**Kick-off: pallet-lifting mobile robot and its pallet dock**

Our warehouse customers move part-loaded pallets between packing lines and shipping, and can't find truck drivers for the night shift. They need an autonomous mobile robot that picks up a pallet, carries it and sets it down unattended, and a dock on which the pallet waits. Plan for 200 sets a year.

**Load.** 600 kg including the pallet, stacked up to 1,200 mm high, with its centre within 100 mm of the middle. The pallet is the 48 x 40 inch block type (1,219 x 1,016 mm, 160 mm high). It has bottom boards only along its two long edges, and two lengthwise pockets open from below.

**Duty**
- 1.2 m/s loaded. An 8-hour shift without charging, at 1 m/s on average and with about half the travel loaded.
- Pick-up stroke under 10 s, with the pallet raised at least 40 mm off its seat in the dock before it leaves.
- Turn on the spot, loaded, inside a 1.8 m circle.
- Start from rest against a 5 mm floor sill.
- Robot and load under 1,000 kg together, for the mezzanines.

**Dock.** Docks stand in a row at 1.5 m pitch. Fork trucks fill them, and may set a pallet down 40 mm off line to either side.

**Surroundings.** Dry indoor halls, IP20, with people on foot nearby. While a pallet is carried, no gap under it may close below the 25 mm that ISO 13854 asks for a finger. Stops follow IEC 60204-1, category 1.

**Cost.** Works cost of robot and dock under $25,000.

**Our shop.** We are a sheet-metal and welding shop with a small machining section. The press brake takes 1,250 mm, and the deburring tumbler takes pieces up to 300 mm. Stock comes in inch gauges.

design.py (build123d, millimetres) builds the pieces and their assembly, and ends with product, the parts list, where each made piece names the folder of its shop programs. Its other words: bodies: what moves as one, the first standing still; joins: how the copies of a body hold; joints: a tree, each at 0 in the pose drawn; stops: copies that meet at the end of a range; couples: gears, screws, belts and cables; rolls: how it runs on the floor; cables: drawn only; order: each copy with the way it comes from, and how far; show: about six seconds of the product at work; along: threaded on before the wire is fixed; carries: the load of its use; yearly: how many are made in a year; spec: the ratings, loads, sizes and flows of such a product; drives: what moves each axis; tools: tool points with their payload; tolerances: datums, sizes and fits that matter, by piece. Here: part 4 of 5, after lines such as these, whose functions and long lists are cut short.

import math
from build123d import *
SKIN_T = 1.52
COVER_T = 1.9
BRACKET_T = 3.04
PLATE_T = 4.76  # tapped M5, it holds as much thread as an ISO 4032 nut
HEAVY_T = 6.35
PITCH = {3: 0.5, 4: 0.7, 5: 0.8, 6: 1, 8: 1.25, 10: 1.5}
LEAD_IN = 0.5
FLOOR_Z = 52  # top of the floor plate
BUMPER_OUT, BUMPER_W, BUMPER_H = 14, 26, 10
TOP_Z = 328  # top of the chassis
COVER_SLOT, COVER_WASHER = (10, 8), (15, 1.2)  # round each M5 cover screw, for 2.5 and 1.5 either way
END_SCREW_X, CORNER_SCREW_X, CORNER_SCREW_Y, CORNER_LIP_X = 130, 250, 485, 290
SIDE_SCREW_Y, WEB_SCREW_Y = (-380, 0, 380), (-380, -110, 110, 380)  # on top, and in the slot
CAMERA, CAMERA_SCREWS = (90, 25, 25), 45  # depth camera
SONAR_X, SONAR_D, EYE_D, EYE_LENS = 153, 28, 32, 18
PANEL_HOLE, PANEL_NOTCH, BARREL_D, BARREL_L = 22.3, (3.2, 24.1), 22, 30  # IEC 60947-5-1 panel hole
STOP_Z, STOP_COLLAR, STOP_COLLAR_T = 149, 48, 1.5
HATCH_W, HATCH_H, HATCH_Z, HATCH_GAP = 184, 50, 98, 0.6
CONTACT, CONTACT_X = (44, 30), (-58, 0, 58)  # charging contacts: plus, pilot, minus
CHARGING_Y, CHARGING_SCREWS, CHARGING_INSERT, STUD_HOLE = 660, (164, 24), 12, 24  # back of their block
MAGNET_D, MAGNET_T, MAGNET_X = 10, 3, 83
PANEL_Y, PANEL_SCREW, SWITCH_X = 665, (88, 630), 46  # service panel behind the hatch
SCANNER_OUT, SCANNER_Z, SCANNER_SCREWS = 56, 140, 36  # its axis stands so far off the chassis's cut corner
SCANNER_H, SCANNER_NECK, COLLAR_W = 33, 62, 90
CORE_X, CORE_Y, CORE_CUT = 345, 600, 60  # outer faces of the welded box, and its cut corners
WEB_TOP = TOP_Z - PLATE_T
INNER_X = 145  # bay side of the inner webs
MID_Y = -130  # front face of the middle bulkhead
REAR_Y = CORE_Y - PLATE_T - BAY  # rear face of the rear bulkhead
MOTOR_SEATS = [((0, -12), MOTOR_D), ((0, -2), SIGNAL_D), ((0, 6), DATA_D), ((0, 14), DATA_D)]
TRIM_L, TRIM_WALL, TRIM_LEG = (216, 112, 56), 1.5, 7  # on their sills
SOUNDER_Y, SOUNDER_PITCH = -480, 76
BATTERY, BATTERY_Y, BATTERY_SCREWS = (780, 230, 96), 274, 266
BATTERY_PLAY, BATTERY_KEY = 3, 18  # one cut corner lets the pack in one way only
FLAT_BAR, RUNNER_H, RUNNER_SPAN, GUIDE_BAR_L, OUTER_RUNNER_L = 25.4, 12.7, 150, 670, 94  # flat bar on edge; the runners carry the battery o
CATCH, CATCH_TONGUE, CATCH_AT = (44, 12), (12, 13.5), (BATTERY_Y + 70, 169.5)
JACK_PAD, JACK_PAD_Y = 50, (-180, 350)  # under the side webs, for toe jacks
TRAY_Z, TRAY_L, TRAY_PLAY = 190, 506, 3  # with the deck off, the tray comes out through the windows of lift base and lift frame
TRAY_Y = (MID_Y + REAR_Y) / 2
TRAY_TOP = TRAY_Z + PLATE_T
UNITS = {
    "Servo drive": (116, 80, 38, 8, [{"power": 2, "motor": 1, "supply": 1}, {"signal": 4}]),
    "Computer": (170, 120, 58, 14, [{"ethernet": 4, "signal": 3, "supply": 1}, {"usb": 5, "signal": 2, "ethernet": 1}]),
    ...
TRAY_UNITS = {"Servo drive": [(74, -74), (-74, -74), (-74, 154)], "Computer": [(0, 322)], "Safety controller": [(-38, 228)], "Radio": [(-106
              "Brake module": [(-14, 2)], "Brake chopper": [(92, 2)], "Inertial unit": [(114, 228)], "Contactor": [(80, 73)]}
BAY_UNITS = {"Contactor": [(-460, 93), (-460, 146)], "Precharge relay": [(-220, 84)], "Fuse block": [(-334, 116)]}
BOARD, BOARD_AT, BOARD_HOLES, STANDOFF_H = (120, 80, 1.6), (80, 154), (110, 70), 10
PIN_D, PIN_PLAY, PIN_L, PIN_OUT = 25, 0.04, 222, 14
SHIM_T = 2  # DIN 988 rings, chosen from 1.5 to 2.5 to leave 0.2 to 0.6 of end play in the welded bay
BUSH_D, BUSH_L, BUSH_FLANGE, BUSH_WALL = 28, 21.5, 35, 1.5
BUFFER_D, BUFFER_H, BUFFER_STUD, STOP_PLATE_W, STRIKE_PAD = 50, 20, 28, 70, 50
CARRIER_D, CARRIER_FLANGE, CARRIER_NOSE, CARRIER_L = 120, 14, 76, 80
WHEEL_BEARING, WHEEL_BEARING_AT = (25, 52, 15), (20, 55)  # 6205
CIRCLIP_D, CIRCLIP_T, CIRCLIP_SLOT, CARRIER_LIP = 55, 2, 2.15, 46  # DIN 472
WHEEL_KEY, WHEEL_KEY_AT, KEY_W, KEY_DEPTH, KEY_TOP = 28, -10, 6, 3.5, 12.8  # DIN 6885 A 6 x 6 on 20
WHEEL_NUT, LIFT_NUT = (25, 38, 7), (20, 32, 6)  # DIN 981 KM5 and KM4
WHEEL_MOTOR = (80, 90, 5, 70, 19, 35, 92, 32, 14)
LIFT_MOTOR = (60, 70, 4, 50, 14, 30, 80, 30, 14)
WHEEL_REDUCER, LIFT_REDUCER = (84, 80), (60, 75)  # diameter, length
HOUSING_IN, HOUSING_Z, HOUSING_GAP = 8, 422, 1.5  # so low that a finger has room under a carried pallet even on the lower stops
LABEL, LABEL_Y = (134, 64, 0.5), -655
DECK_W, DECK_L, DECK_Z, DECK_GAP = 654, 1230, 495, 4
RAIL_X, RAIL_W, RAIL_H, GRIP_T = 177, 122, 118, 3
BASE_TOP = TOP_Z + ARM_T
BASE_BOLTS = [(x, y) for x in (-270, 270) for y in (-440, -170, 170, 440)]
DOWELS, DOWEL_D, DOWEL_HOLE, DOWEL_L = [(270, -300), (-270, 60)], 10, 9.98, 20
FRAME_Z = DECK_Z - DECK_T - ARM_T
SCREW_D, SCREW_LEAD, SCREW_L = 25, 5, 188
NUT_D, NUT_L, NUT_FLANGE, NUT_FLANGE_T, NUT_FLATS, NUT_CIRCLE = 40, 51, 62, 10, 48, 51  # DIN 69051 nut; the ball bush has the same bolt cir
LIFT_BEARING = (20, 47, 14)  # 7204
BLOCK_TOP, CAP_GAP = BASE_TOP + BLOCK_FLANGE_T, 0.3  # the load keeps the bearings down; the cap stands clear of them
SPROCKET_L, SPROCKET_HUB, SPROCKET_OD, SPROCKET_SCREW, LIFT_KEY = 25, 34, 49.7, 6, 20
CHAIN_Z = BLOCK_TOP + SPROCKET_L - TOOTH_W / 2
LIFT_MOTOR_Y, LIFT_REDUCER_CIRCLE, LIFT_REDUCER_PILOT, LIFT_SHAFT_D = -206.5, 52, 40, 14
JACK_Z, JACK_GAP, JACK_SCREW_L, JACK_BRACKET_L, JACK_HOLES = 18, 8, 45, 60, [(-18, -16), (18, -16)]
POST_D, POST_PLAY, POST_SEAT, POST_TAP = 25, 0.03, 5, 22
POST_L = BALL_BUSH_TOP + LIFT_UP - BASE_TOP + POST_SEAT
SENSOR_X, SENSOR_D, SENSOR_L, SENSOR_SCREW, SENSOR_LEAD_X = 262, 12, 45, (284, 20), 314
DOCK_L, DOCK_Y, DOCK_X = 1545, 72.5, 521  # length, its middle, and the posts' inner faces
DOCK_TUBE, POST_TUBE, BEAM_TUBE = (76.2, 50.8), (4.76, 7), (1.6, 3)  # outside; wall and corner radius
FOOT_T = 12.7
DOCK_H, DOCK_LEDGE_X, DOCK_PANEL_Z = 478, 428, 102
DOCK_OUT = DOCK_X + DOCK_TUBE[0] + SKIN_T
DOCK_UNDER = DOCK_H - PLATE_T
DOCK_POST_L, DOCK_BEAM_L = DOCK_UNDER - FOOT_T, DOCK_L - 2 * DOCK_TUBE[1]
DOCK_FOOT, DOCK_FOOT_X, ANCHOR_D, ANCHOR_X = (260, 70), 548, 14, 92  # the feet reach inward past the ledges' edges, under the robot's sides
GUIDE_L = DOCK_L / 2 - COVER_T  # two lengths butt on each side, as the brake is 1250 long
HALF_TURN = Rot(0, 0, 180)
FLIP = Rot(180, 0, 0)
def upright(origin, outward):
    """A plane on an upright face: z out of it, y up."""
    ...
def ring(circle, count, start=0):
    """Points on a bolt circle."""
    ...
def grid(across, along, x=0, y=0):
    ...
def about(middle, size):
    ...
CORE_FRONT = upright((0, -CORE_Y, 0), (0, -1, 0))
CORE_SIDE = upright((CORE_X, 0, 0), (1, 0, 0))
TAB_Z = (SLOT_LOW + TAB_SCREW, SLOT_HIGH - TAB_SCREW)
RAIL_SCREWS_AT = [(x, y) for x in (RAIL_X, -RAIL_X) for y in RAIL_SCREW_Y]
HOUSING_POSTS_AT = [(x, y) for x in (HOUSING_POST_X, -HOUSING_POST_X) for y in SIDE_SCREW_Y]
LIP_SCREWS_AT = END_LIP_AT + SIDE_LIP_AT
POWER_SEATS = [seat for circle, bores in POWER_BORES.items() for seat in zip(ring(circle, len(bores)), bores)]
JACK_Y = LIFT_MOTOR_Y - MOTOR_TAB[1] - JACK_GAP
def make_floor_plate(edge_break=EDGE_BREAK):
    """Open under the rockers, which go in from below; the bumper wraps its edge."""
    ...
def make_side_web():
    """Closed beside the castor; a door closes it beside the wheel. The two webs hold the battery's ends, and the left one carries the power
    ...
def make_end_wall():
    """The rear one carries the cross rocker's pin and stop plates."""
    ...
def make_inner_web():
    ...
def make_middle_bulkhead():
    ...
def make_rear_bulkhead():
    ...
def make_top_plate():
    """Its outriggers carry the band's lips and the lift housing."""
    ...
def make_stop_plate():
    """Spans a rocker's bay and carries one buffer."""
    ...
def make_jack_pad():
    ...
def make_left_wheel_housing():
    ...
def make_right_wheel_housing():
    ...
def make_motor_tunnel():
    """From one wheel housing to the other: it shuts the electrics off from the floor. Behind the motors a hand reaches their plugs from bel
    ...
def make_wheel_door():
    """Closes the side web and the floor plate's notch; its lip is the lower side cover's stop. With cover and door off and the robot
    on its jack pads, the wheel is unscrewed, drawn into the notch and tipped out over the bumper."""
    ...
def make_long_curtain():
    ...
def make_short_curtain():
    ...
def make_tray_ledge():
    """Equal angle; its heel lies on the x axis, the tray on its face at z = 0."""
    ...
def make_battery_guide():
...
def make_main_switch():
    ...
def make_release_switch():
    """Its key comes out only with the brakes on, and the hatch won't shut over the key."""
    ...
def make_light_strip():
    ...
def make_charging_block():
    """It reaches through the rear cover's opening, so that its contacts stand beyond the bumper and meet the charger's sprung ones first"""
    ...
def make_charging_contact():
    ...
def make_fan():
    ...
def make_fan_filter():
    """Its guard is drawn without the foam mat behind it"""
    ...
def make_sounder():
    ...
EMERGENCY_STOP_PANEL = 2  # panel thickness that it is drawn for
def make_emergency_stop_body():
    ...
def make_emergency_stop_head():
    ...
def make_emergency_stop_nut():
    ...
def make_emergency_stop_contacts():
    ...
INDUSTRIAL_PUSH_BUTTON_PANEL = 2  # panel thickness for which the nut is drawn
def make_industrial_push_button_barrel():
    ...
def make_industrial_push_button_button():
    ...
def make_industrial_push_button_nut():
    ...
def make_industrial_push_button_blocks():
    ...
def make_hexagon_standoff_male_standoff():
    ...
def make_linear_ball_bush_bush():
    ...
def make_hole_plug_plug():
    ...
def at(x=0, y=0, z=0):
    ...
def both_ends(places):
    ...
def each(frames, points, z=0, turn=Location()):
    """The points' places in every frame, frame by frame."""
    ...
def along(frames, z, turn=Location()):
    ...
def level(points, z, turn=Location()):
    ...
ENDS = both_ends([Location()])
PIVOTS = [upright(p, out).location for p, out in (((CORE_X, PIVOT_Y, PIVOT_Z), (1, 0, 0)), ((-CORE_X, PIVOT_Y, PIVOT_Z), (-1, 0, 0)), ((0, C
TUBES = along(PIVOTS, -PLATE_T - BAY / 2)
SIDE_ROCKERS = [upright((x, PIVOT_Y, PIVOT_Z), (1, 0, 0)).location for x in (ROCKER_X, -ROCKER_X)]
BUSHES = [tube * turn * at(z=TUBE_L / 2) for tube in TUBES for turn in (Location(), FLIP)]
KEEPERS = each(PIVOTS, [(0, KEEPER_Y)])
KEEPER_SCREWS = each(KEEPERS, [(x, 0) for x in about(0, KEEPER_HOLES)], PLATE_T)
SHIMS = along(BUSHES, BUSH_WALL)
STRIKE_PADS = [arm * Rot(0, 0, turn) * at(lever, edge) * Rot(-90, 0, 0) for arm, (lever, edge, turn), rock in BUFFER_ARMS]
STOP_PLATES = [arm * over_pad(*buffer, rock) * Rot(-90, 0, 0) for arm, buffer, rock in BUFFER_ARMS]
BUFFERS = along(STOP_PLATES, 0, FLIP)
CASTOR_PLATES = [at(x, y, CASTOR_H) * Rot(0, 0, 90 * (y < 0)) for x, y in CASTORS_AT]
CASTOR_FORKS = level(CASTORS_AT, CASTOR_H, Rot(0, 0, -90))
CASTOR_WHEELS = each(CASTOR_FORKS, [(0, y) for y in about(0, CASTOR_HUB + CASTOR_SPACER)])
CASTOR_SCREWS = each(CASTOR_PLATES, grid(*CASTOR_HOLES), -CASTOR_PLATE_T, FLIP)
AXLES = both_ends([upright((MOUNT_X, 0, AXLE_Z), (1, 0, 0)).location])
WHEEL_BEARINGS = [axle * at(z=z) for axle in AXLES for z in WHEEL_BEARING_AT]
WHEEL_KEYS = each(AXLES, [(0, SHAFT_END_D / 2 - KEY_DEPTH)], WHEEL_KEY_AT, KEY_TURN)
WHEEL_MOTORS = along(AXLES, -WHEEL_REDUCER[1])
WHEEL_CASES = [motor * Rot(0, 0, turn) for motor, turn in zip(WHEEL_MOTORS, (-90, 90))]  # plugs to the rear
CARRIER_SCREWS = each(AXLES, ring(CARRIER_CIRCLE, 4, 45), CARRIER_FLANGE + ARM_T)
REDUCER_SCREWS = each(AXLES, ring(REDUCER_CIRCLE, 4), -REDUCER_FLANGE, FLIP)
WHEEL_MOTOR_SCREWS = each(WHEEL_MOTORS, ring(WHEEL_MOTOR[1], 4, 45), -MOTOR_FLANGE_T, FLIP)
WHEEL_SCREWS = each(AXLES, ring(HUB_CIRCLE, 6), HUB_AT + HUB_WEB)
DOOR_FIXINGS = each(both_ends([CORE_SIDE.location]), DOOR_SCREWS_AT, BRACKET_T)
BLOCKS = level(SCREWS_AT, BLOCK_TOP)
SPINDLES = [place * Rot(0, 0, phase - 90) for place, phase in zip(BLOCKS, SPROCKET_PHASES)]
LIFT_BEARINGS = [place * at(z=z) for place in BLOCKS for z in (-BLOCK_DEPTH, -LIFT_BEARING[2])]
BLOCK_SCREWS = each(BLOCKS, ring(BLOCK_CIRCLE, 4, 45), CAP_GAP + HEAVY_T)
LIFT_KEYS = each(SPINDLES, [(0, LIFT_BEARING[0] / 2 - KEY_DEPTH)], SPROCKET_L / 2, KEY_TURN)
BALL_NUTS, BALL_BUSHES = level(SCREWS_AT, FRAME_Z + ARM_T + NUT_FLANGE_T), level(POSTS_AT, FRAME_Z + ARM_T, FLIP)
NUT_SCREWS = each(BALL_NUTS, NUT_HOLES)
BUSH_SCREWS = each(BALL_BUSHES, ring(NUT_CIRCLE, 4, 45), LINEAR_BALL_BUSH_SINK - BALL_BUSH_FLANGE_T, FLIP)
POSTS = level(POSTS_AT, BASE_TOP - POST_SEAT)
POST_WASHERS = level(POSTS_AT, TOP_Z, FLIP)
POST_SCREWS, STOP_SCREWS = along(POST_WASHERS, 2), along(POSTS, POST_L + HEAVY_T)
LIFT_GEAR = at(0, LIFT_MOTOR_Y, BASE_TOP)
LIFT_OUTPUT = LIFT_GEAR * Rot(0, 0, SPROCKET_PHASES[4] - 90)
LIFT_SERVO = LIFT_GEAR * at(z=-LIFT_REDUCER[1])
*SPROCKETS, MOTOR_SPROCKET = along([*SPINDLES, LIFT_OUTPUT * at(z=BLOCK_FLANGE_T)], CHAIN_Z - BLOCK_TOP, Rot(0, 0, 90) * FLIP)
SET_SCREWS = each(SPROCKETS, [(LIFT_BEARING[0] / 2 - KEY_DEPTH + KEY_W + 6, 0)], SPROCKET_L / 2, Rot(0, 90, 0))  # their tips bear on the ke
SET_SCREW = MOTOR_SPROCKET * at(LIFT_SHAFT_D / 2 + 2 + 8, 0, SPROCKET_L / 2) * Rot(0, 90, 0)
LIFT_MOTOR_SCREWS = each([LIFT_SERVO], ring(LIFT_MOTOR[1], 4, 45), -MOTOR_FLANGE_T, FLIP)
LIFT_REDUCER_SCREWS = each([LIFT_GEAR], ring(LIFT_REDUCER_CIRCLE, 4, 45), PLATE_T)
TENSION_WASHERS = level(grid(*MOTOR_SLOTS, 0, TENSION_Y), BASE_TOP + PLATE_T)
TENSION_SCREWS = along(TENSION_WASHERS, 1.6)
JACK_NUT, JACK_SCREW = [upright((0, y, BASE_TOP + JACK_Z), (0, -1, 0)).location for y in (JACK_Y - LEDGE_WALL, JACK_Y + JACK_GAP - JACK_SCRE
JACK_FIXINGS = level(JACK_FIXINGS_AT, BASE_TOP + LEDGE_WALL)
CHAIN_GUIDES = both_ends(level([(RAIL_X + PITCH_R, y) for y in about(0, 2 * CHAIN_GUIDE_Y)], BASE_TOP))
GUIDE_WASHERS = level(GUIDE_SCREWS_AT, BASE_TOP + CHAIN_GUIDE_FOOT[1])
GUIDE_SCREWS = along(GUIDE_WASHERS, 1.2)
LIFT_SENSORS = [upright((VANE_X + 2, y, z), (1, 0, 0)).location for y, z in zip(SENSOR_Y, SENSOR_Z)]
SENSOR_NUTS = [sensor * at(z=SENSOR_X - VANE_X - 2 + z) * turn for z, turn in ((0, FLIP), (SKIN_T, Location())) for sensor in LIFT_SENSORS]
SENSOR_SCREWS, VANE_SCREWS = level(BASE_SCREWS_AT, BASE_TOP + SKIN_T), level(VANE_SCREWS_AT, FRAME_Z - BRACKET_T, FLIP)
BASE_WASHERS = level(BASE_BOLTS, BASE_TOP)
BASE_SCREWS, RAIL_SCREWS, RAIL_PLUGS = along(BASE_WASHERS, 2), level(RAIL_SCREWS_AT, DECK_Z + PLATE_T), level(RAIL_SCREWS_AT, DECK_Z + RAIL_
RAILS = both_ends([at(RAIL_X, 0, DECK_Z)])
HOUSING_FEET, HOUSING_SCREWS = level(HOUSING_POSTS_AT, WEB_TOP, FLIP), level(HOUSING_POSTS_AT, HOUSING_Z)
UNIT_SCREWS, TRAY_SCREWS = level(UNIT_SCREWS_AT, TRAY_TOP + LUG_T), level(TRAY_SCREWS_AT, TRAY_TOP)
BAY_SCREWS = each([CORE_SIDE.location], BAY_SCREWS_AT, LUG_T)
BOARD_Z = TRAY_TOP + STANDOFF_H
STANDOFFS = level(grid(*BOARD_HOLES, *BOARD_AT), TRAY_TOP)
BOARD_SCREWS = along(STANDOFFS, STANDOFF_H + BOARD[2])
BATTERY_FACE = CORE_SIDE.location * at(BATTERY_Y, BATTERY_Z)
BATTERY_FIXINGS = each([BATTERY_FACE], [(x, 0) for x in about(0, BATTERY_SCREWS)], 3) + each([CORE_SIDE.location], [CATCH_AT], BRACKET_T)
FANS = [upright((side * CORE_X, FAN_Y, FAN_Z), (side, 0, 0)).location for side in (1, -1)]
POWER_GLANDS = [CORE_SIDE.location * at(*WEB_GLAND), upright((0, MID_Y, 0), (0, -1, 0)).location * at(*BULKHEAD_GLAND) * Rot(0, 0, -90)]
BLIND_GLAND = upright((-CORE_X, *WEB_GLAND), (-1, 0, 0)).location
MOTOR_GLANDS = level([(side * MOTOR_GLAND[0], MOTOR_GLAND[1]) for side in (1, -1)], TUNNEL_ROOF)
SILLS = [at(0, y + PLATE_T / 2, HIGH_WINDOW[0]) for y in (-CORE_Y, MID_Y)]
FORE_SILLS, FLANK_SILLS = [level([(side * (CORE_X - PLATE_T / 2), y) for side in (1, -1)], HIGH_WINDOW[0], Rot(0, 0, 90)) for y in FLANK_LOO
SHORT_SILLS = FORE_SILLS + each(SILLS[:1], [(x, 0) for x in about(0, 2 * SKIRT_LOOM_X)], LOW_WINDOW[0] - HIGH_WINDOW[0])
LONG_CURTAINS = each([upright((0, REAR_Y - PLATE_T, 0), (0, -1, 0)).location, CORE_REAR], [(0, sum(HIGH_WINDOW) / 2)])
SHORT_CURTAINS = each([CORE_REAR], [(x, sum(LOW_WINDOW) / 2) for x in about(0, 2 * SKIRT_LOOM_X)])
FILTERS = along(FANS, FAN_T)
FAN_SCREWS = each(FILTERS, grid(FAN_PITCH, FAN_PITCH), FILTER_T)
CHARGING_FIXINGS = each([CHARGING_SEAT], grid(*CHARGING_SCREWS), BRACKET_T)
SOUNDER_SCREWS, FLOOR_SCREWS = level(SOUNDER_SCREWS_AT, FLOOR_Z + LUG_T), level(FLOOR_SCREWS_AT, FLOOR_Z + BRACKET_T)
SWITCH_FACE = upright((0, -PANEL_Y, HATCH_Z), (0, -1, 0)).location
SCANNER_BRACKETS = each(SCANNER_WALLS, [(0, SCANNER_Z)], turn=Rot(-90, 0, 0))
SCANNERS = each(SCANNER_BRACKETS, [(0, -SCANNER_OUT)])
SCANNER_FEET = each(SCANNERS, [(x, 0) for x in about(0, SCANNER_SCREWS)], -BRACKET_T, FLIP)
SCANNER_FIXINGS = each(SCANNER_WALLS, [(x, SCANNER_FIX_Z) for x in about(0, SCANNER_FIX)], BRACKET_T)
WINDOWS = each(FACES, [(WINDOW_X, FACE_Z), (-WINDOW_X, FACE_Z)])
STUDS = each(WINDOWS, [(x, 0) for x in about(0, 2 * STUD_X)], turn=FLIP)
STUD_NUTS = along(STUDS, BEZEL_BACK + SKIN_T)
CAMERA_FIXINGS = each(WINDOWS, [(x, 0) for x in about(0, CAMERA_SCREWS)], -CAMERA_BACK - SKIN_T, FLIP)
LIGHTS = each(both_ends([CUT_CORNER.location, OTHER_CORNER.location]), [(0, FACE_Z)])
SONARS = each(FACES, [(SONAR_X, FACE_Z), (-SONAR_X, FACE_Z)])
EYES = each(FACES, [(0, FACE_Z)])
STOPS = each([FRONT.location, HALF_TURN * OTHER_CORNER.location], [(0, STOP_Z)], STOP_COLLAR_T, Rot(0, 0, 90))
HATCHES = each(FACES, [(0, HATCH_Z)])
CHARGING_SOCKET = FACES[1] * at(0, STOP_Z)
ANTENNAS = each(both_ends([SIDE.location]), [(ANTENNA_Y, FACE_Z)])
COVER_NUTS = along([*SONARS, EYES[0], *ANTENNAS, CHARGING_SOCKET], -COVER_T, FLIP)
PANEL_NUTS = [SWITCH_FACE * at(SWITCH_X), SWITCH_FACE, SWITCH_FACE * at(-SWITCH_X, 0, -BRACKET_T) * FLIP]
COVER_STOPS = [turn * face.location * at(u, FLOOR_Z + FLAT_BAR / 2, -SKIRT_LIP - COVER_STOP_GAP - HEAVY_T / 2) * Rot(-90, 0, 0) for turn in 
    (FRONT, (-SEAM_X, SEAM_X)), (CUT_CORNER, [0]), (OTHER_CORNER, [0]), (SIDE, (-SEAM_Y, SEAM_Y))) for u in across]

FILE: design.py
SLOT_SCREWS = each(both_ends([CORE_FRONT.location]), [(side * x, z) for side in (-1, 1) for x in (END_SCREW_X, CORNER_SCREW_X) for z in TAB_Z], COVER_T)
SLOT_SCREWS += each(both_ends([CORE_SIDE.location]), [(y, z) for y in (-CORNER_SCREW_Y, *WEB_SCREW_Y, CORNER_SCREW_Y) for z in TAB_Z], COVER_T)
LIP_SCREWS = level(LIP_SCREWS_AT, TOP_Z + COVER_T)


def bumper_places(edge):
    a, b = BUMPER_LINE[edge], BUMPER_LINE[edge + 1]
    return both_ends([Plane((a.X, a.Y, FLOOR_Z), x_dir=b - a, z_dir=(0, 0, 1)).location])


DOCKS = [at(0, DOCK_Y) * turn for turn in ENDS]
DOCK_MID = DOCK_X + DOCK_TUBE[0] / 2
DOCK_ENDS = about(0, DOCK_L - DOCK_TUBE[1])
DOCK_BEAMS = [dock * at(DOCK_MID, DOCK_BEAM_L / 2, z) * Rot(90, 0, 0) for dock in DOCKS for z in (DOCK_PANEL_Z + DOCK_TUBE[1] / 2, DOCK_UNDER - DOCK_TUBE[1] / 2)]
DOCK_PANELS = [dock * upright((x, 0, DOCK_PANEL_Z), (1, 0, 0)).location for dock in DOCKS for x in (DOCK_X - SKIN_T, DOCK_OUT - SKIN_T)]


def unit_places(name):
    return each([CORE_SIDE.location], BAY_UNITS.get(name, [])) + level(TRAY_UNITS.get(name, []), TRAY_TOP)


def copies(places, piece):
    return [place * piece for place in places]


if __name__ == "__main__":
    m3x6, m4x8, m6x20, m8x20 = [make_cap_screw(*size) for size in ((3, 6), (4, 8), (6, 20), (8, 20))]
    m5x8, m5x10, m5x12, m5x16 = [make_cap_screw(5, length) for length in (8, 10, 12, 16)]
    cover_screw, panel_nut, m10_washer = make_cover_screw(), make_hexagon_nut(BARREL_D, 27, 4), make_washer(10.5, 20, 2)
    assembly = Compound(children=[
        at(z=FLOOR_Z) * make_floor_plate(),  # Floor plate-1
        *copies([at(CORE_X - PLATE_T), at(-CORE_X)], make_side_web()),  # Side web
        *copies(ENDS, make_end_wall()),  # End wall
        *copies([at(INNER_X - PLATE_T), at(-INNER_X)], make_inner_web()),  # Inner web
        at(y=MID_Y) * make_middle_bulkhead(),  # Middle bulkhead-1
        at(y=REAR_Y - PLATE_T) * make_rear_bulkhead(),  # Rear bulkhead-1
        at(z=TOP_Z) * make_top_plate(),  # Top plate-1
        *copies(STOP_PLATES, make_stop_plate()),  # Stop plate
        *copies([at(0, MID_Y + PLATE_T, TRAY_Z) * HALF_TURN * FLIP, at(0, REAR_Y - PLATE_T, TRAY_Z) * FLIP], make_tray_ledge()),  # Tray ledge
        at(0, BATTERY_Y - (BATTERY[1] + BATTERY_PLAY + HEAVY_T) / 2, FLOOR_Z + FLAT_BAR / 2) * make_battery_guide(),  # Battery guide-1
        *copies(level([(0, y) for y in about(BATTERY_Y, RUNNER_SPAN)], FLOOR_Z + RUNNER_H / 2), make_battery_runner()),  # Battery runner
        *copies(level([(CORE_X + OUTER_RUNNER_L / 2, y) for y in about(BATTERY_Y, RUNNER_SPAN)], FLOOR_Z + RUNNER_H / 2), make_outer_runner()),  # Outer runner
        *copies(level([(side * (CORE_X - PLATE_T + JACK_PAD / 2), y) for side in (1, -1) for y in JACK_PAD_Y], FLOOR_Z - PLATE_T, FLIP), make_jack_pad()),  # Jack pad
        at() * make_left_wheel_housing(),  # Left wheel housing-1
        at() * make_right_wheel_housing(),  # Right wheel housing-1
        at() * make_motor_tunnel(),  # Motor tunnel-1
        *copies(ENDS, make_wheel_door()),  # Wheel door
        *copies(DOOR_FIXINGS, m5x8),  # Door screw, thread lock
        *copies(COVER_STOPS, make_cover_stop()),  # Cover stop
        *copies(level(BASE_BOLTS, WEB_TOP, FLIP), make_weld_nut()),  # Weld nut
        *copies(BUFFERS, make_buffer()),  # Rocker buffer

        *copies(SIDE_ROCKERS, make_side_rocker()),  # Side rocker
        TUBES[2] * make_cross_rocker(),  # Cross rocker-1
        *copies(TUBES, make_pivot_tube()),  # Pivot tube
        *copies(BUSHES, make_pivot_bush()),  # Pivot bush
        *copies(SHIMS, make_washer(PIN_D + 0.1, BUSH_FLANGE, SHIM_T)),  # Pivot shim
        *copies(STRIKE_PADS, make_strike_pad()),  # Strike pad
        *copies(PIVOTS, make_pivot_pin()),  # Pivot pin
        *copies(KEEPERS, make_keeper_plate()),  # Keeper plate
        *copies(KEEPER_SCREWS, m5x10),  # Keeper screw, thread lock
        *copies(CASTOR_PLATES, make_castor_pad()),  # Castor pad
        *copies(CASTOR_PLATES, make_castor_plate()),  # Castor plate
        *copies(CASTOR_FORKS, make_castor_fork()),  # Castor fork
        *copies(CASTOR_WHEELS, make_castor_wheel()),  # Castor wheel
        *copies(CASTOR_SCREWS, make_cap_screw(10, 16)),  # Castor screw, thread lock

        *copies(AXLES, make_wheel_carrier()),  # Wheel carrier
        *copies(CARRIER_SCREWS, make_cap_screw(8, 25)),  # Carrier screw, thread lock
        *copies(WHEEL_BEARINGS, make_outer_ring(*WHEEL_BEARING)),  # Wheel bearing outer ring
        *copies(WHEEL_BEARINGS, make_inner_ring(*WHEEL_BEARING)),  # Wheel bearing inner ring
        *copies(along(AXLES, WHEEL_BEARING_AT[1] - SPACER_L), make_bearing_spacer()),  # Bearing spacer
        *copies(along(AXLES, WHEEL_BEARING_AT[0] - CIRCLIP_T), make_circlip()),  # Circlip
        *copies(along(AXLES, CARRIER_L, FLIP), make_shaft_seal()),  # Shaft seal
        *copies(AXLES, make_wheel_shaft()),  # Wheel shaft
        *copies(along(AXLES, WHEEL_BEARING_AT[0], FLIP), make_slotted_nut(*WHEEL_NUT)),  # Wheel shaft nut
        *copies(WHEEL_KEYS, make_key(WHEEL_KEY)),  # Wheel key
        *copies(AXLES, make_wheel_hub()),  # Wheel hub
        *copies(AXLES, make_tyre()),  # Tyre
        *copies(WHEEL_SCREWS, m8x20),  # Wheel screw, thread lock
        *copies(AXLES, make_wheel_reducer_case()),  # Wheel reducer case
        *copies(AXLES, make_wheel_reducer_output()),  # Wheel reducer output
        *copies(AXLES, make_reducer_input(WHEEL_REDUCER[1], WHEEL_MOTOR)),  # Wheel reducer input
        *copies(REDUCER_SCREWS, m6x20),  # Reducer screw, thread lock
        *copies(WHEEL_CASES, make_motor_stator(*WHEEL_MOTOR)),  # Wheel motor stator
        *copies(WHEEL_MOTORS, make_motor_rotor(*WHEEL_MOTOR)),  # Wheel motor rotor
        *copies(WHEEL_CASES, make_motor_brake(*WHEEL_MOTOR)),  # Wheel motor brake
        *copies(WHEEL_CASES, make_motor_encoder(*WHEEL_MOTOR)),  # Wheel motor encoder
        *copies(WHEEL_MOTOR_SCREWS, m5x16),  # Wheel motor screw, thread lock

        at(z=TOP_Z) * make_lift_base(),  # Lift base-1
        *copies(level(DOWELS, BASE_TOP - DOWEL_L), make_pin(DOWEL_D, DOWEL_L, 1)),  # Dowel
        *copies(BASE_WASHERS, m10_washer),  # Base washer
        *copies(BASE_SCREWS, make_cap_screw(10, 30)),  # Base screw, thread lock
        *copies(BLOCKS, make_bearing_block()),  # Bearing block
        *copies(LIFT_BEARINGS, make_outer_ring(*LIFT_BEARING)),  # Lift bearing outer ring
        *copies(LIFT_BEARINGS, make_inner_ring(*LIFT_BEARING)),  # Lift bearing inner ring
        *copies(along(BLOCKS, CAP_GAP), make_bearing_cap()),  # Bearing cap
        *copies(BLOCK_SCREWS, make_cap_screw(6, 25)),  # Block screw, thread lock
        *copies(along(SPINDLES, SPROCKET_L), make_ball_screw()),  # Ball screw
        *copies(BALL_NUTS, make_ball_nut()),  # Ball nut
        *copies(NUT_SCREWS, m6x20),  # Ball nut screw, thread lock
        *copies(LIFT_KEYS, make_key(LIFT_KEY)),  # Lift key
        *copies(SPROCKETS, make_sprocket(LIFT_BEARING[0], KEY_W, KEY_TOP)),  # Screw sprocket
        *copies(SET_SCREWS, make_set_screw(SPROCKET_SCREW, 6)),  # Short set screw, thread lock
        *copies(along(BLOCKS, -BLOCK_DEPTH, FLIP), make_slotted_nut(*LIFT_NUT)),  # Lift shaft nut
        at(z=CHAIN_Z) * make_chain(),  # Chain-1
        *copies(CHAIN_GUIDES, make_chain_guide()),  # Chain guide
        *copies(GUIDE_WASHERS, make_washer(5.3, 15, 1.2)),  # Chain guide washer
        *copies(GUIDE_SCREWS, m5x16),  # Chain guide screw, locking nylon patch
        at(0, JACK_Y, BASE_TOP) * HALF_TURN * make_jack_bracket(),  # Jack bracket-1
        *copies(JACK_FIXINGS, m6x20),  # Jack bracket screw, thread lock
        JACK_SCREW * make_cap_screw(6, JACK_SCREW_L),  # Jack screw-1
        JACK_NUT * make_hexagon_nut(6, 10, 5.2),  # Jack lock nut-1
        LIFT_GEAR * make_motor_plate(),  # Motor plate-1
        *copies(TENSION_WASHERS, make_washer(8.4, 16, 1.6)),  # Motor plate washer
        *copies(TENSION_SCREWS, m8x20),  # Motor plate screw, thread lock
        LIFT_GEAR * make_lift_reducer_case(),  # Lift reducer case-1
        LIFT_OUTPUT * make_lift_reducer_output(),  # Lift reducer output-1
        LIFT_GEAR * make_reducer_input(LIFT_REDUCER[1], LIFT_MOTOR),  # Lift reducer input-1
        *copies(LIFT_REDUCER_SCREWS, m5x12),  # Lift reducer screw, thread lock
        LIFT_SERVO * make_motor_stator(*LIFT_MOTOR),  # Lift motor stator-1
        LIFT_SERVO * make_motor_rotor(*LIFT_MOTOR),  # Lift motor rotor-1
        LIFT_SERVO * make_motor_brake(*LIFT_MOTOR),  # Lift motor brake-1
        LIFT_SERVO * make_motor_encoder(*LIFT_MOTOR),  # Lift motor encoder-1
        *copies(LIFT_MOTOR_SCREWS, make_cap_screw(4, 16)),  # Lift motor screw, thread lock
        MOTOR_SPROCKET * make_sprocket(LIFT_SHAFT_D, 5, LIFT_SHAFT_D / 2 + 2.3),  # Motor sprocket-1
        SET_SCREW * make_set_screw(SPROCKET_SCREW, 8),  # Sprocket set screw, thread lock-1
        *copies(POSTS, make_guide_post()),  # Guide post
        *copies(POST_WASHERS, m10_washer),  # Post washer
        *copies(POST_SCREWS, make_cap_screw(10, 25)),  # Post screw, thread lock
        *copies(along(POSTS, POST_SEAT), make_stop_sleeve()),  # Stop sleeve
        *copies(along(POSTS, POST_L), make_stop_washer()),  # Stop washer
        *copies(STOP_SCREWS, make_cap_screw(10, 20)),  # Stop screw, thread lock
        at(z=FRAME_Z) * make_lift_frame(),  # Lift frame-1
        *copies(BALL_BUSHES, make_linear_ball_bush_bush()),  # Ball bush
        *copies(BUSH_SCREWS, m5x12),  # Ball bush screw, thread lock
        at(z=FRAME_Z) * make_sensor_vane(),  # Sensor vane-1
        *copies(VANE_SCREWS, m5x12),  # Vane screw, thread lock
        at(z=BASE_TOP) * make_sensor_bracket(),  # Sensor bracket-1
        *copies(SENSOR_SCREWS, m5x12),  # Sensor bracket screw, thread lock
        *copies(LIFT_SENSORS[:2], make_pin(SENSOR_D, SENSOR_L, LEAD_IN)),  # Lift limit sensor
        LIFT_SENSORS[2] * make_pin(SENSOR_D, SENSOR_L, LEAD_IN),  # Travel height sensor-1
        *copies(SENSOR_NUTS, make_hexagon_nut(SENSOR_D, 15, 2.5)),  # Sensor nut
        at(z=HOUSING_Z) * make_lift_housing(),  # Lift housing-1
        *copies(level(HOUSING_POSTS_AT, TOP_Z), make_housing_post()),  # Housing post
        *copies(HOUSING_FEET, m5x12),  # Housing post screw, thread lock
        *copies(HOUSING_SCREWS, make_button_screw(10)),  # Housing screw, thread lock
        at(0, LABEL_Y, HOUSING_Z) * make_warning_plate(),  # Warning plate-1
        at(z=DECK_Z) * make_lift_deck(),  # Lift deck-1
        *copies(RAILS, make_pallet_rail()),  # Pallet rail
        *copies(each(RAILS, [(-RAIL_W / 2, 0)]), make_rail_wall()),  # Rail wall
        *copies(level(RAIL_SCREWS_AT, DECK_Z), make_rail_foot()),  # Rail foot
        *copies(RAIL_SCREWS, m8x20),  # Rail screw, thread lock
        *copies(along(RAILS, RAIL_H), make_grip_pad()),  # Grip pad
        *copies(RAIL_PLUGS, make_hole_plug_plug()),  # Rail plug

        at(0, TRAY_Y, TRAY_Z) * make_electronics_tray(),  # Electronics tray-1
        *copies(TRAY_SCREWS, m5x10),  # Tray screw, thread lock
        *copies(unit_places("Servo drive"), make_unit(*UNITS["Servo drive"])),  # Servo drive
        *copies(unit_places("Computer"), make_unit(*UNITS["Computer"])),  # Computer
        *copies(unit_places("Safety controller"), make_unit(*UNITS["Safety controller"])),  # Safety controller
        *copies(unit_places("Radio"), make_unit(*UNITS["Radio"])),  # Radio
        *copies(unit_places("Converter"), make_unit(*UNITS["Converter"])),  # Converter
        *copies(unit_places("Contactor"), make_unit(*UNITS["Contactor"])),  # Contactor
        *copies(unit_places("Precharge relay"), make_unit(*UNITS["Precharge relay"])),  # Precharge relay
        *copies(unit_places("Brake module"), make_unit(*UNITS["Brake module"])),  # Brake module
        *copies(unit_places("Brake chopper"), make_unit(*UNITS["Brake chopper"])),  # Brake chopper
        *copies(unit_places("Fuse block"), make_fuse_block()),  # Fuse block
        *copies(unit_places("Inertial unit"), make_unit(*UNITS["Inertial unit"])),  # Inertial unit
        *copies(UNIT_SCREWS, m4x8),  # Unit screw, locking nylon patch
        *copies(BAY_SCREWS, m4x8),  # Power bay screw, locking nylon patch
        at(*BOARD_AT, BOARD_Z) * make_control_board(),  # Control board-1
        *copies(STANDOFFS, make_hexagon_standoff_male_standoff()),  # Standoff
        *copies(BOARD_SCREWS, m3x6),  # Board screw, locking nylon patch
        BATTERY_FACE * make_battery(),  # Battery-1
        CORE_SIDE.location * at(*CATCH_AT) * make_battery_catch(),  # Battery catch-1
        *copies(BATTERY_FIXINGS, m5x8),  # Battery screw, thread lock
        at(SENSOR_LEAD_X, 0, TOP_Z) * make_grommet(),  # Grommet-1
        *copies(POWER_GLANDS, make_gland(PLATE_T, POWER_SEATS)),  # Power gland
        BLIND_GLAND * make_gland(PLATE_T),  # Blind gland-1
        *copies(MOTOR_GLANDS, make_gland(COVER_T, MOTOR_SEATS)),  # Motor gland
        *copies(LONG_CURTAINS, make_long_curtain()),  # Long curtain
        *copies(SHORT_CURTAINS, make_short_curtain()),  # Short curtain
        *copies(SILLS, make_edge_trim(TRIM_L[0])),  # Long edge trim
        *copies(FLANK_SILLS, make_edge_trim(TRIM_L[1])),  # Side edge trim
        *copies(SHORT_SILLS, make_edge_trim(TRIM_L[2])),  # Short edge trim
        *copies(FANS, make_fan()),  # Fan
        *copies(FILTERS, make_fan_filter()),  # Fan filter

        *copies(FAN_SCREWS, make_cap_screw(4, 35)),  # Fan screw, locking nylon patch
        at(0, SOUNDER_Y, FLOOR_Z) * make_sounder(),  # Sounder-1
        *copies(SOUNDER_SCREWS, m4x8),  # Sounder screw, locking nylon patch
        at() * make_service_panel(),  # Service panel-1
        SWITCH_FACE * at(SWITCH_X, 0, -BRACKET_T) * make_main_switch(),  # Main switch-1
        SWITCH_FACE * at(z=-BRACKET_T) * make_release_switch(),  # Brake release switch-1
        SWITCH_FACE * at(-SWITCH_X) * make_barrel(28, 3, 26, eye=14),  # Service socket-1
        *copies(PANEL_NUTS, panel_nut),  # Panel nut
        HALF_TURN * make_charging_block(),  # Charging block-1
        HALF_TURN * make_charging_bracket(),  # Charging bracket-1
        *copies(CHARGING_FIXINGS, m5x12),  # Charging block screw, locking nylon patch
        *copies(each(HATCHES[1:], [(x, 0) for x in CONTACT_X], BUMPER_OUT), make_charging_contact()),  # Charging contact
        CHARGING_SOCKET * make_barrel(28, 3, 26, eye=14),  # Charging socket-1
        *copies(FLOOR_SCREWS, m5x8),  # Floor screw, thread lock
        *copies(SCANNER_BRACKETS, make_scanner_bracket()),  # Scanner bracket
        *copies(SCANNERS, make_scanner_body()),  # Safety scanner
        *copies(SCANNERS, make_scanner_window()),  # Scanner window
        *copies(along(SCANNERS, SCANNER_H), make_scanner_collar()),  # Scanner collar
        *copies(SCANNER_FEET, m5x10),  # Scanner screw, thread lock
        *copies(SCANNER_FIXINGS, m5x8),  # Scanner bracket screw, thread lock

        *copies(bumper_places(0), make_end_bumper()),  # End bumper
        *copies(bumper_places(1), make_corner_bumper()),  # Corner bumper
        *copies(bumper_places(2), make_side_bumper()),  # Side bumper
        *copies(bumper_places(3), make_mirrored_corner_bumper()),  # Mirrored corner bumper
        *copies(ENDS, make_lower_end_cover()),  # Lower end cover
        *copies(ENDS, make_lower_side_cover()),  # Lower side cover
        *copies(ENDS, make_scanner_corner_cover()),  # Scanner corner cover
        at() * make_plain_corner_cover(),  # Plain corner cover-1
        HALF_TURN * make_stop_corner_cover(),  # Stop corner cover-1
        *copies(ENDS, make_upper_end_cover()),  # Upper end cover
        *copies(ENDS, make_upper_side_cover()),  # Upper side cover
        *copies(ENDS, make_upper_left_corner_cover()),  # Upper left corner cover
        *copies(ENDS, make_upper_right_corner_cover()),  # Upper right corner cover
        *copies(SLOT_SCREWS, cover_screw),  # Cover screw, thread lock
        *copies(LIP_SCREWS, cover_screw),  # Band screw, thread lock
        HATCHES[0] * make_hatch(),  # Hatch-1
        HATCHES[0] * at(z=-COVER_T) * make_hatch_frame(),  # Hatch frame-1
        *copies(each(HATCHES[:1], [(x, 0) for x in about(0, 2 * MAGNET_X)], -COVER_T, FLIP), make_pin(MAGNET_D, MAGNET_T, 0.2)),  # Hatch magnet
        *copies(along(STOPS, -STOP_COLLAR_T), make_washer(PANEL_HOLE, STOP_COLLAR, STOP_COLLAR_T)),  # Stop button collar
        *copies(STOPS, make_emergency_stop_body()),  # Emergency stop body
        *copies(STOPS, make_emergency_stop_head()),  # Emergency stop head
        *copies(along(STOPS, EMERGENCY_STOP_PANEL - STOP_COLLAR_T - COVER_T), make_emergency_stop_nut()),  # Emergency stop nut
        *copies(STOPS, make_emergency_stop_contacts()),  # Emergency stop contacts
        *copies(WINDOWS, make_camera_bezel()),  # Camera bezel
        *copies(along(WINDOWS, -PANE_AT), make_camera_window()),  # Camera window
        *copies(WINDOWS, make_camera_bracket()),  # Camera bracket
        *copies(along(WINDOWS, -CAMERA_BACK), make_depth_camera()),  # Depth camera
        *copies(CAMERA_FIXINGS, m3x6),  # Camera screw, thread lock
        *copies(STUDS, make_pin(3, 12, 0.2)),  # Clinch stud
        *copies(STUD_NUTS, make_nylon_nut()),  # Stud nut
        *copies(LIGHTS, make_light_strip()),  # Signal light
        *copies(SONARS, make_barrel(SONAR_D, 2, BARREL_L)),  # Ultrasonic sensor
        EYES[0] * make_front_camera(),  # Front camera-1
        EYES[0] * make_camera_lens(),  # Front camera lens-1
        EYES[1] * make_industrial_push_button_barrel(),  # Reset button body-1
        EYES[1] * make_industrial_push_button_button(),  # Reset button cap-1
        EYES[1] * at(z=INDUSTRIAL_PUSH_BUTTON_PANEL - COVER_T) * make_industrial_push_button_nut(),  # Reset button nut-1
        EYES[1] * make_industrial_push_button_blocks(),  # Reset button contacts-1
        *copies(ANTENNAS, make_barrel(46, 12, 14)),  # Antenna
        *copies(COVER_NUTS, panel_nut),  # Cover nut

        *copies(each(DOCKS, [(DOCK_FOOT_X, y) for y in DOCK_ENDS]), make_dock_foot()),  # Dock foot
        *copies(each(DOCKS, [(DOCK_MID, y) for y in DOCK_ENDS], FOOT_T), make_dock_post()),  # Dock post
        *copies(DOCK_BEAMS, make_dock_beam()),  # Dock beam
        *copies(DOCK_PANELS, make_dock_panel()),  # Dock panel
        *copies(each(DOCKS, [(DOCK_OUT, 0)], DOCK_UNDER), make_dock_ledge()),  # Dock ledge
        *copies(each(DOCKS, [(DOCK_OUT, y) for y in about(0, GUIDE_L)], DOCK_H), make_dock_guide()),  # Dock guide
        *copies(each(DOCKS, [(DOCK_OUT, y) for y in about(0, DOCK_L - COVER_T)], DOCK_H), make_guide_cap()),  # Guide cap
        at(z=DOCK_H) * make_pallet(),  # Pallet-1
    ])


# ================================================================ product: pieces
BLACK, GREY, DOCK_PAINT = "#2b2b2d paint", "#55545b paint", "#353537 paint"
STEEL, SHEET_STEEL, SHEET_ALUMINIUM, ALUMINIUM = "mild steel S235", "steel DC01", "aluminium 5052-H32", "aluminium 6061-T6"


def made(material, finish, *names):
    return {name: {"folder": name.lower().replace(" ", "_"), "material": material, "finish": finish} for name in names}


def standard(code, *names):
    return {name: {"bought": code} for name in names}


def bought(name, material, finish, grams, *threads, **more):
    return {"bought": name, "material": material, "finish": finish, "grams": grams, **({"threads": list(threads)} if threads else {}), **more}


def thread(male, d, z0, z1, point=(0, 0), pitch=None):
    return {"male": male, "d": d, "pitch": pitch or PITCH[d], "from": [*point, z0], "to": [*point, z1]}


def tapped(d, points, z0, z1):
    return [thread(False, d, z0, z1, point) for point in points]


def barrel_thread(length):
    return thread(True, BARREL_D, -0.5, -length, pitch=1.5)


def set_screw_threads(bore):
    return [{"male": False, "d": SPROCKET_SCREW, "pitch": 1, "from": [x * SPROCKET_HUB / 2, y * SPROCKET_HUB / 2, SPROCKET_L / 2], "to": [x * bore / 2, y * bore / 2, SPROCKET_L / 2]}
            for x, y in ((1, 0), (0, 1))]


def motor_threads(length, motor):
    return tapped(motor[2], ring(motor[1], 4, 45), -length, 12 - length)


CASTOR = "heavy twin-wheel swivel castor, top plate 140 x 110, two wheels 100 x 25 polyurethane, 300 kg"
WHEEL_SERVO = "servo motor 48 V 750 W, 2.4 N m at 3000 rpm, 80 flange, IP65 with sealed plugs, with 24 V spring brake 2.5 N m and safety encoder with a second, sine-cosine output"
LIFT_SERVO_NAME = "servo motor 48 V 400 W, 1.27 N m at 3000 rpm, 60 flange, with 24 V spring brake 1.5 N m and absolute encoder"
WHEEL_GEAR = "planetary reducer 20:1, two stages, 110 N m, hollow keyed output 20"
LIFT_GEAR_NAME = "planetary reducer 20:1, two stages, 44 N m, keyed shaft 14"
BALL_SCREW = f"ball screw and nut 25 x 5, thread {SCREW_L} long, 16.9 kN, end machined to order"
THRUST_BEARING = "angular contact ball bearing 7204 B 2RS, 20 x 47 x 14, for mounting in pairs"
SAFETY_SCANNER = "safety laser scanner 275 degrees, range data on Ethernet, 24 V 4 W"
STOP_BUTTON = "emergency stop button 22 mm, 40 mm head, twist release, 2 NC"
CHARGING = "charging contact block, two poles and pilot on M6 studs, 60 V 60 A, with four brass inserts M5"
FRONT_CAMERA = "panel-mount USB camera 22 mm, 5 V 1 W"
RESET_BUTTON = "industrial push button 22 mm, momentary, flush, 1 NO"

PIECES = {
    **made(STEEL, BLACK, "Floor plate", "Side web", "End wall", "Inner web", "Middle bulkhead", "Rear bulkhead", "Top plate", "Stop plate", "Tray ledge", "Battery guide",
           "Battery runner", "Outer runner", "Jack pad", "Left wheel housing", "Right wheel housing", "Cover stop", "Side rocker", "Cross rocker", "Strike pad", "Castor pad",
           "Pivot tube", "Pallet rail", "Rail wall", "Rail foot", "Motor tunnel"),
    **made(STEEL, "zinc steel", "Keeper plate", "Bearing cap", "Motor plate", "Stop washer", "Sensor vane", "Service panel", "Scanner bracket", "Jack bracket", "Battery catch",
           "Charging bracket"),
    **made(SHEET_STEEL, "zinc steel", "Sensor bracket", "Camera bracket"),
    **made("free-cutting steel 11SMnPb30", "blackened steel", "Bearing spacer", "Bearing block"),
    **made("steel C45", "chrome", "Pivot pin"),
    **made("bearing steel 100Cr6", "ground steel", "Guide post"),
    **made("alloy steel 42CrMo4", "blackened steel", "Wheel shaft"),
    **made("cast iron", BLACK, "Wheel hub"),
    **made(ALUMINIUM, "aluminium", "Wheel carrier", "Lift base", "Lift frame", "Housing post", "Electronics tray"),
    **made("acetal (POM)", "white plastic", "Stop sleeve", "Chain guide"),
    **made(SHEET_ALUMINIUM, BLACK, "Lift housing", "Lift deck", "Hatch frame"),
    **made(SHEET_ALUMINIUM, "aluminium", "Wheel door"),
    **made("PET", "#e8b01c plastic", "Warning plate"),
    **made("rubber EPDM", "black rubber", "Grip pad", "End bumper", "Corner bumper", "Side bumper", "Mirrored corner bumper", "Long curtain", "Short curtain", "Scanner collar"),
    **made(SHEET_ALUMINIUM, GREY, "Lower end cover", "Lower side cover", "Scanner corner cover", "Plain corner cover", "Stop corner cover",
           "Upper end cover", "Upper side cover", "Upper left corner cover", "Upper right corner cover"),
    **made(SHEET_STEEL, GREY, "Hatch"),
    **made("ABS", "#b4b4b8 plastic", "Camera bezel"),
    **made("acrylic", "#101014 plastic", "Camera window"),
    **made("FR4", "green", "Control board"),
    **made("structural steel S355", DOCK_PAINT, "Dock foot"),
    **made(STEEL, DOCK_PAINT, "Dock post", "Dock beam", "Dock panel", "Dock ledge", "Dock guide", "Guide cap"),

    **standard("ISO4762 M3x6", "Board screw, locking nylon patch", "Camera screw, thread lock"),
    **standard("ISO4762 M4x8", "Unit screw, locking nylon patch", "Power bay screw, locking nylon patch", "Sounder screw, locking nylon patch"),
    **standard("ISO4762 M4x16", "Lift motor screw, thread lock"),
    **standard("ISO4762 M4x35", "Fan screw, locking nylon patch"),
    **standard("ISO4762 M5x8", "Floor screw, thread lock", "Battery screw, thread lock", "Scanner bracket screw, thread lock", "Door screw, thread lock"),
    **standard("ISO4762 M5x10", "Tray screw, thread lock", "Keeper screw, thread lock", "Scanner screw, thread lock"),
    **standard("ISO4762 M5x12", "Vane screw, thread lock", "Sensor bracket screw, thread lock", "Housing post screw, thread lock", "Ball bush screw, thread lock",
               "Lift reducer screw, thread lock", "Charging block screw, locking nylon patch"),
    **standard("ISO4762 M5x16", "Chain guide screw, locking nylon patch", "Wheel motor screw, thread lock"),
    **standard("ISO4762 M6x20", "Reducer screw, thread lock", "Ball nut screw, thread lock", "Jack bracket screw, thread lock"),
    **standard("ISO4762 M6x25", "Block screw, thread lock"),
    **standard("ISO4762 M8x20", "Wheel screw, thread lock", "Motor plate screw, thread lock", "Rail screw, thread lock"),
    **standard("ISO4762 M8x25", "Carrier screw, thread lock"),
    **standard("ISO4762 M10x16", "Castor screw, thread lock"),
    **standard("ISO4762 M10x20", "Stop screw, thread lock"),
    **standard("ISO4762 M10x25", "Post screw, thread lock"),
    **standard("ISO4762 M10x30", "Base screw, thread lock"),
    **standard("ISO7380 M5x10", "Housing screw, thread lock"),
    **standard("ISO4026 M6x6", "Short set screw, thread lock"),
    **standard("ISO4026 M6x8", "Sprocket set screw, thread lock"),
    **standard("ISO4032 M6", "Jack lock nut"),
    **standard("ISO7089 M8", "Motor plate washer"),
    **standard("ISO7089 M10", "Post washer", "Base washer"),
    **standard("ISO10511 M3", "Stud nut"),
    **standard("ISO2338 10x20", "Dowel"),
    **standard("STUD M3x12", "Clinch stud"),
    **standard("MAGNET 10x3", "Hatch magnet"),
    **standard("BEARING 6205", "Wheel bearing outer ring", "Wheel bearing inner ring"),
    **{name: bought("button head screw M5 x 8 with captive washer 15 x 1.2", "steel", "blackened steel", 3.3, thread(True, 5, 0, COVER_WASHER[1] - 8))
       for name in ("Cover screw, thread lock", "Band screw, thread lock")},
    "Weld nut": bought("hexagon weld nut DIN 929 M10", STEEL, BLACK, 10, thread(False, 10, -1.2, 8)),
    "Jack screw": bought(f"socket head cap screw M6 x {JACK_SCREW_L}, threaded to the head", "steel", "blackened steel", 11, thread(True, 6, 0, -JACK_SCREW_L)),
    "Rocker buffer": bought("rubber stop buffer 50 x 20, 70 Shore A, 5 kN, stud M10 x 28", "rubber", "black rubber", 85, thread(True, 10, 0, -BUFFER_STUD)),
    "Chain guide washer": bought("large plain washer ISO 7093, 5.3 x 15 x 1.2", "steel", "zinc steel", 1.5),
    "Pivot shim": bought("shim washer DIN 988 25 x 35 x 2", "spring steel", "bright steel", 7),
    "Pivot bush": bought("flanged composite bush 25 x 28 x 21.5, flange 35", "mild steel strip with sintered bronze and PTFE lining", "tin-plated steel", 24),
    "Castor plate": bought(CASTOR, "zinc steel", "zinc steel", 720),
    "Castor fork": bought(CASTOR, "zinc steel", "zinc steel", 620),
    "Castor wheel": bought(CASTOR, "polyurethane", "#b5532a plastic", 350),
    "Circlip": bought("bore circlip DIN 472 52 x 2, groove 55 x 2.15", "spring steel", "blackened spring steel", 9, flexible=True),
    "Shaft seal": bought("rotary shaft seal 35 x 52 x 7, type A, nbr", "rubber", "black rubber", 18),
    "Wheel shaft nut": bought("self-locking bearing nut KM5, M25 x 1.5", "steel", "steel", 28, thread(False, 25, 0, WHEEL_NUT[2], pitch=1.5)),
    "Lift shaft nut": bought("self-locking bearing nut KM4, M20 x 1", "steel", "steel", 19, thread(False, 20, 0, LIFT_NUT[2], pitch=1)),
    "Wheel key": bought("parallel key DIN6885 A 6 x 6 x 28, steel C45", "steel C45", "bright steel", 7.5),
    "Lift key": bought("parallel key DIN6885 A 6 x 6 x 20, steel C45", "steel C45", "bright steel", 5.3),
    "Tyre": bought("press-on tyre 200 x 60 on 170, polyurethane 93 Shore A on a steel band, 700 kg", "polyurethane", "#b5532a plastic", 1300),
    "Wheel reducer case": bought(WHEEL_GEAR, "steel", "dark grey paint", 2300, *motor_threads(WHEEL_REDUCER[1], WHEEL_MOTOR)),
    "Wheel reducer output": bought(WHEEL_GEAR, "steel", "steel", 600),
    "Wheel reducer input": bought(WHEEL_GEAR, "steel", "steel", 180),
    "Wheel motor stator": bought(WHEEL_SERVO, "aluminium", "black paint", 1750),
    "Wheel motor rotor": bought(WHEEL_SERVO, "steel", "steel", 750),
    "Wheel motor brake": bought(WHEEL_SERVO, "steel", "steel", 750),
    "Wheel motor encoder": bought(WHEEL_SERVO, "aluminium", "#b02020 plastic", 110),
    "Lift bearing outer ring": bought(THRUST_BEARING, "bearing steel", "steel", 78),
    "Lift bearing inner ring": bought(THRUST_BEARING, "bearing steel", "steel", 32),
    "Ball screw": bought(BALL_SCREW, "bearing steel", "bright steel", 830, thread(True, SCREW_D, 0, SCREW_L, pitch=SCREW_LEAD), thread(True, 20, -JOURNAL_L - 9, 2 - JOURNAL_L, pitch=1)),
    "Ball nut": bought(BALL_SCREW, "bearing steel", "grey steel", 368, thread(False, SCREW_D, -NUT_L, 0, pitch=SCREW_LEAD)),
    "Screw sprocket": bought("sprocket 06B-1, 15 teeth, bore 20, keyway 6", "steel C45", "steel", 141, *set_screw_threads(LIFT_BEARING[0])),
    "Motor sprocket": bought("sprocket 06B-1, 15 teeth, bore 14, keyway 5", "steel C45", "steel", 170, *set_screw_threads(LIFT_SHAFT_D)),
    "Chain": bought(f"roller chain 06B-1, simplex, lube-free, {len(ROLLERS)} pitches", "steel", "grey steel", 1200),  # no oil drips on the boards below
    "Lift reducer case": bought(LIFT_GEAR_NAME, "steel", "dark grey paint", 850, *motor_threads(LIFT_REDUCER[1], LIFT_MOTOR), *tapped(5, ring(LIFT_REDUCER_CIRCLE, 4, 45), 0, -12)),
    "Lift reducer output": bought(LIFT_GEAR_NAME, "steel", "steel", 220),
    "Lift reducer input": bought(LIFT_GEAR_NAME, "steel", "steel", 100),
    "Lift motor stator": bought(LIFT_SERVO_NAME, "aluminium", "black paint", 850),
    "Lift motor rotor": bought(LIFT_SERVO_NAME, "steel", "steel", 380),
    "Lift motor brake": bought(LIFT_SERVO_NAME, "steel", "steel", 420),
    "Lift motor encoder": bought(LIFT_SERVO_NAME, "aluminium", "#b02020 plastic", 70),
    "Ball bush": bought("linear ball bush 25 x 40 x 59, flanged, 980 N", "bearing steel", "ground steel", 340),
    "Lift limit sensor": bought("inductive proximity sensor M12, 4 mm, 24 V PNP", "brass", "nickel", 25, thread(True, SENSOR_D, 1, SENSOR_L - 1, pitch=1)),
    "Travel height sensor": bought("inductive safety sensor M12, 4 mm, 24 V, two monitored outputs", "brass", "nickel", 30, thread(True, SENSOR_D, 1, SENSOR_L - 1, pitch=1)),
    "Sensor nut": bought("hex lock nut M12x1, 15 across flats, 2.5 high", "brass", "nickel", 2, thread(False, SENSOR_D, 0, 2.5, pitch=1)),
    "Servo drive": bought("servo drive 48 V, 20 A lasting and 60 A peak, CANopen, quick stop input, safe torque off", "aluminium", "black anodised aluminium", 480),
    "Computer": bought("fanless industrial computer with five Ethernet ports, 24 V 35 W", "aluminium", "grey aluminium", 1600),
    "Safety controller": bought("two-channel safety controller with speed monitor for two encoders, 24 V 7 W", "pc", "yellow plastic", 650),
    "Radio": bought("wireless LAN client 24 V 4 W", "aluminium", "blue paint", 160),
    "Converter": bought("DC-DC converter 48 V to 24 V 240 W", "aluminium", "aluminium", 620),
    "Contactor": bought("DC contactor 48 V 100 A on M6 studs, coil 24 V 4 W, mirror contact", "pa6", "black plastic", 290),
    "Fuse block": bought("distribution block 48 V with M6 studs, 80 A main fuse and branch fuses", "pa6", "grey plastic", 620),
    "Precharge relay": bought("precharge relay 48 V 10 A with 22 ohm resistor, coil 24 V 1 W", "pa6", "black plastic", 90),
    "Brake module": bought("two-channel safe brake module, three outputs 24 V 1 A, release input", "pc", "yellow plastic", 110),
    "Brake chopper": bought("brake chopper 57 V with 2 ohm braking resistor, 2 kJ a stop", "aluminium", "aluminium", 240),
    "Inertial unit": bought("inertial sensor unit, CAN, 24 V 0.5 W", "aluminium", "orange paint", 40),
    "Standoff": bought("male-female hexagon standoff M3 x 10 + 6, 5.5 across flats, brass", "brass", "brass", 2.2, thread(True, 3, -0.75, -6), thread(False, 3, STANDOFF_H, STANDOFF_H - 6)),
    "Battery": bought("lithium iron phosphate battery 48 V 60 Ah with BMS protection, 100 A fuse, thermistor and CAN", "steel", "#24508c paint", 28000),
    "Grommet": bought("push-in cable grommet, hole 26, bore 20, for plate of 5", "rubber", "black rubber", 4),
    "Power gland": bought("snap-in cable entry grommet for hole 50, 13 leads, IP65, for plate of 5", "rubber", "black rubber", 24),
    "Blind gland": bought("snap-in blind grommet for hole 50, IP65, for plate of 5", "rubber", "black rubber", 28),
    "Motor gland": bought("snap-in cable entry grommet for hole 50, 4 leads, IP65, for sheet of 2", "rubber", "black rubber", 20),
    "Long edge trim": bought("self-adhesive edge trim for plate of 5, cut to 216", "rubber", "black rubber", 8),
    "Side edge trim": bought("self-adhesive edge trim for plate of 5, cut to 112", "rubber", "black rubber", 4),
    "Short edge trim": bought("self-adhesive edge trim for plate of 5, cut to 56", "rubber", "black rubber", 2),
    "Rail plug": bought("hole plug 16 mm, flat head 20, panel 0.8 to 3.2", "pa66", "black plastic", 0.95),
    "Fan": bought("axial fan 60 x 60 x 25, 24 V 2 W, 38 m3/h", "pbt", "black plastic", 60),
    "Fan filter": bought("fan guard 60 x 60 x 5 with foam dust mat", "abs", "black plastic", 8),
    "Sounder": bought("warning sounder 24 V 1 W, 90 dB", "abs", "black plastic", 80),
    "Main switch": bought("battery main switch on M6 studs, 48 V, 100 A lasting and 500 A for 10 s, 22 mm neck", "pa6", "red plastic", 210, thread(True, BARREL_D, 0.5, 13, pitch=1.5)),
    "Brake release switch": bought("key switch 22 mm, two positions, 1 NO and 2 positively opening NC, 24 V", "pa6", "black plastic", 70, thread(True, BARREL_D, 0.5, 13, pitch=1.5)),
    "Service socket": bought("panel socket RJ45, 22 mm", "pa6", "black plastic", 18, barrel_thread(26)),
    "Charging socket": bought("touch-proof panel socket for the cable charger, two poles, 60 V 16 A, 22 mm", "pa6", "black plastic", 22, barrel_thread(26)),
    **{name: bought("hex lock nut M22x1.5, 27 across flats, 4 high", "pa6", "grey plastic", 3, thread(False, BARREL_D, 0, 4, pitch=1.5)) for name in ("Panel nut", "Cover nut")},
    "Charging block": bought(CHARGING, "pa6", "black plastic", 520, *[{"male": False, "d": 5, "pitch": PITCH[5], "from": [x, -CHARGING_Y, z], "to": [x, -CHARGING_Y - CHARGING_INSERT, z]}
                                                                     for x, z in grid(*CHARGING_SCREWS, 0, HATCH_Z)]),
    "Charging contact": bought(CHARGING, "copper", "copper", 32),
    "Safety scanner": bought(SAFETY_SCANNER, "aluminium", "#202022 paint", 480, *tapped(5, [(x, 0) for x in about(0, SCANNER_SCREWS)], 0, 9)),
    "Scanner window": bought(SAFETY_SCANNER, "pc", "#0c0c10 plastic", 190),
    "Stop button collar": bought("emergency stop legend ring 48 mm, yellow", "pc", "yellow plastic", 3),
    "Emergency stop body": bought(STOP_BUTTON, "pa6", "black plastic", 14, barrel_thread(13)),
    "Emergency stop head": bought(STOP_BUTTON, "pa6", "red plastic", 14),
    "Emergency stop nut": bought(STOP_BUTTON, "pa6", "grey plastic", 4, thread(False, BARREL_D, -8, -2, pitch=1.5)),
    "Emergency stop contacts": bought(STOP_BUTTON, "pa6", "grey plastic", 28),
    "Depth camera": bought("stereo depth camera 90 x 25 x 25, USB 5 V 2 W", "aluminium", "aluminium", 72, *tapped(3, [(x, 0) for x in about(0, CAMERA_SCREWS)], 0, 6)),
    "Signal light": bought("LED signal light 160 x 24, smoked lens, 24 V 2 W", "pc", "#28282c plastic", 40),
    "Ultrasonic sensor": bought("ultrasonic sensor 22 mm, CAN, 24 V 0.5 W", "pbt", "#c4c4c8 plastic", 30, barrel_thread(30)),
    "Front camera": bought(FRONT_CAMERA, "aluminium", "#b4b4b8 paint", 35, barrel_thread(30)),
    "Front camera lens": bought(FRONT_CAMERA, "glass", "#18181c plastic", 2),
    "Reset button body": bought(RESET_BUTTON, "pa66", "black plastic", 12, thread(True, BARREL_D, -1, -14, pitch=1.5)),
    "Reset button cap": bought(RESET_BUTTON, "pc", "blue plastic", 2.5),
    "Reset button nut": bought(RESET_BUTTON, "pa66", "grey plastic", 3, thread(False, BARREL_D, -2, -7, pitch=1.5)),
    "Reset button contacts": bought(RESET_BUTTON, "pa66", "grey plastic", 30),
    "Antenna": bought("puck antenna 2.4 and 5 GHz, 22 mm stud", "abs", "black plastic", 30, barrel_thread(14)),
    "Pallet": bought("US block pallet 48 x 40 inches", "pine", "#ecd9b8 pine", 25000, prop=True),
}


def nth(name, *numbers):
    return [f"{name}-{n}" for n in numbers]


def share(name, k, count=1):
    """The copies of a piece that belong to the k-th unit, counted from 0, where each unit has count of them."""
    return nth(name, *range(k * count + 1, (k + 1) * count + 1))


def each_of(k, *names):
    return [f"{name}-{k + 1}" for name in names]


def point(place, *local):
    return [round(v, 3) for v in (place * at(*local)).position]


def axis(place):
    return [round(v, 4) for v in Plane(place).z_dir]


# ================================================================ product: what moves
SIDES = ("left", "right")
ROCKERS = ("left rocker", "right rocker", "cross rocker")
ROCKER_ARMS = ("Side rocker-1", "Side rocker-2", "Cross rocker-1")
ROCKER_OF_CASTOR = (0, 1, 2, 2)
DOCK_COPIES = (("Dock foot", 2), ("Dock post", 2), ("Dock beam", 2), ("Dock panel", 2), ("Dock ledge", 1), ("Dock guide", 2), ("Guide cap", 2))
DRIVE_OUT = 1700

bodies = {"chassis": ["Floor plate-1"]}
joints, joins, couples, stops, drives = [], [], [], [], []


def hinge(name, on, place, **more):
    joints.append({"name": name, "type": "hinge", "on": on, "moves": name, "at": point(place), "axis": axis(place), **more})


def join(how, pairs):
    joins.extend([a, b, how] for a, b in pairs)
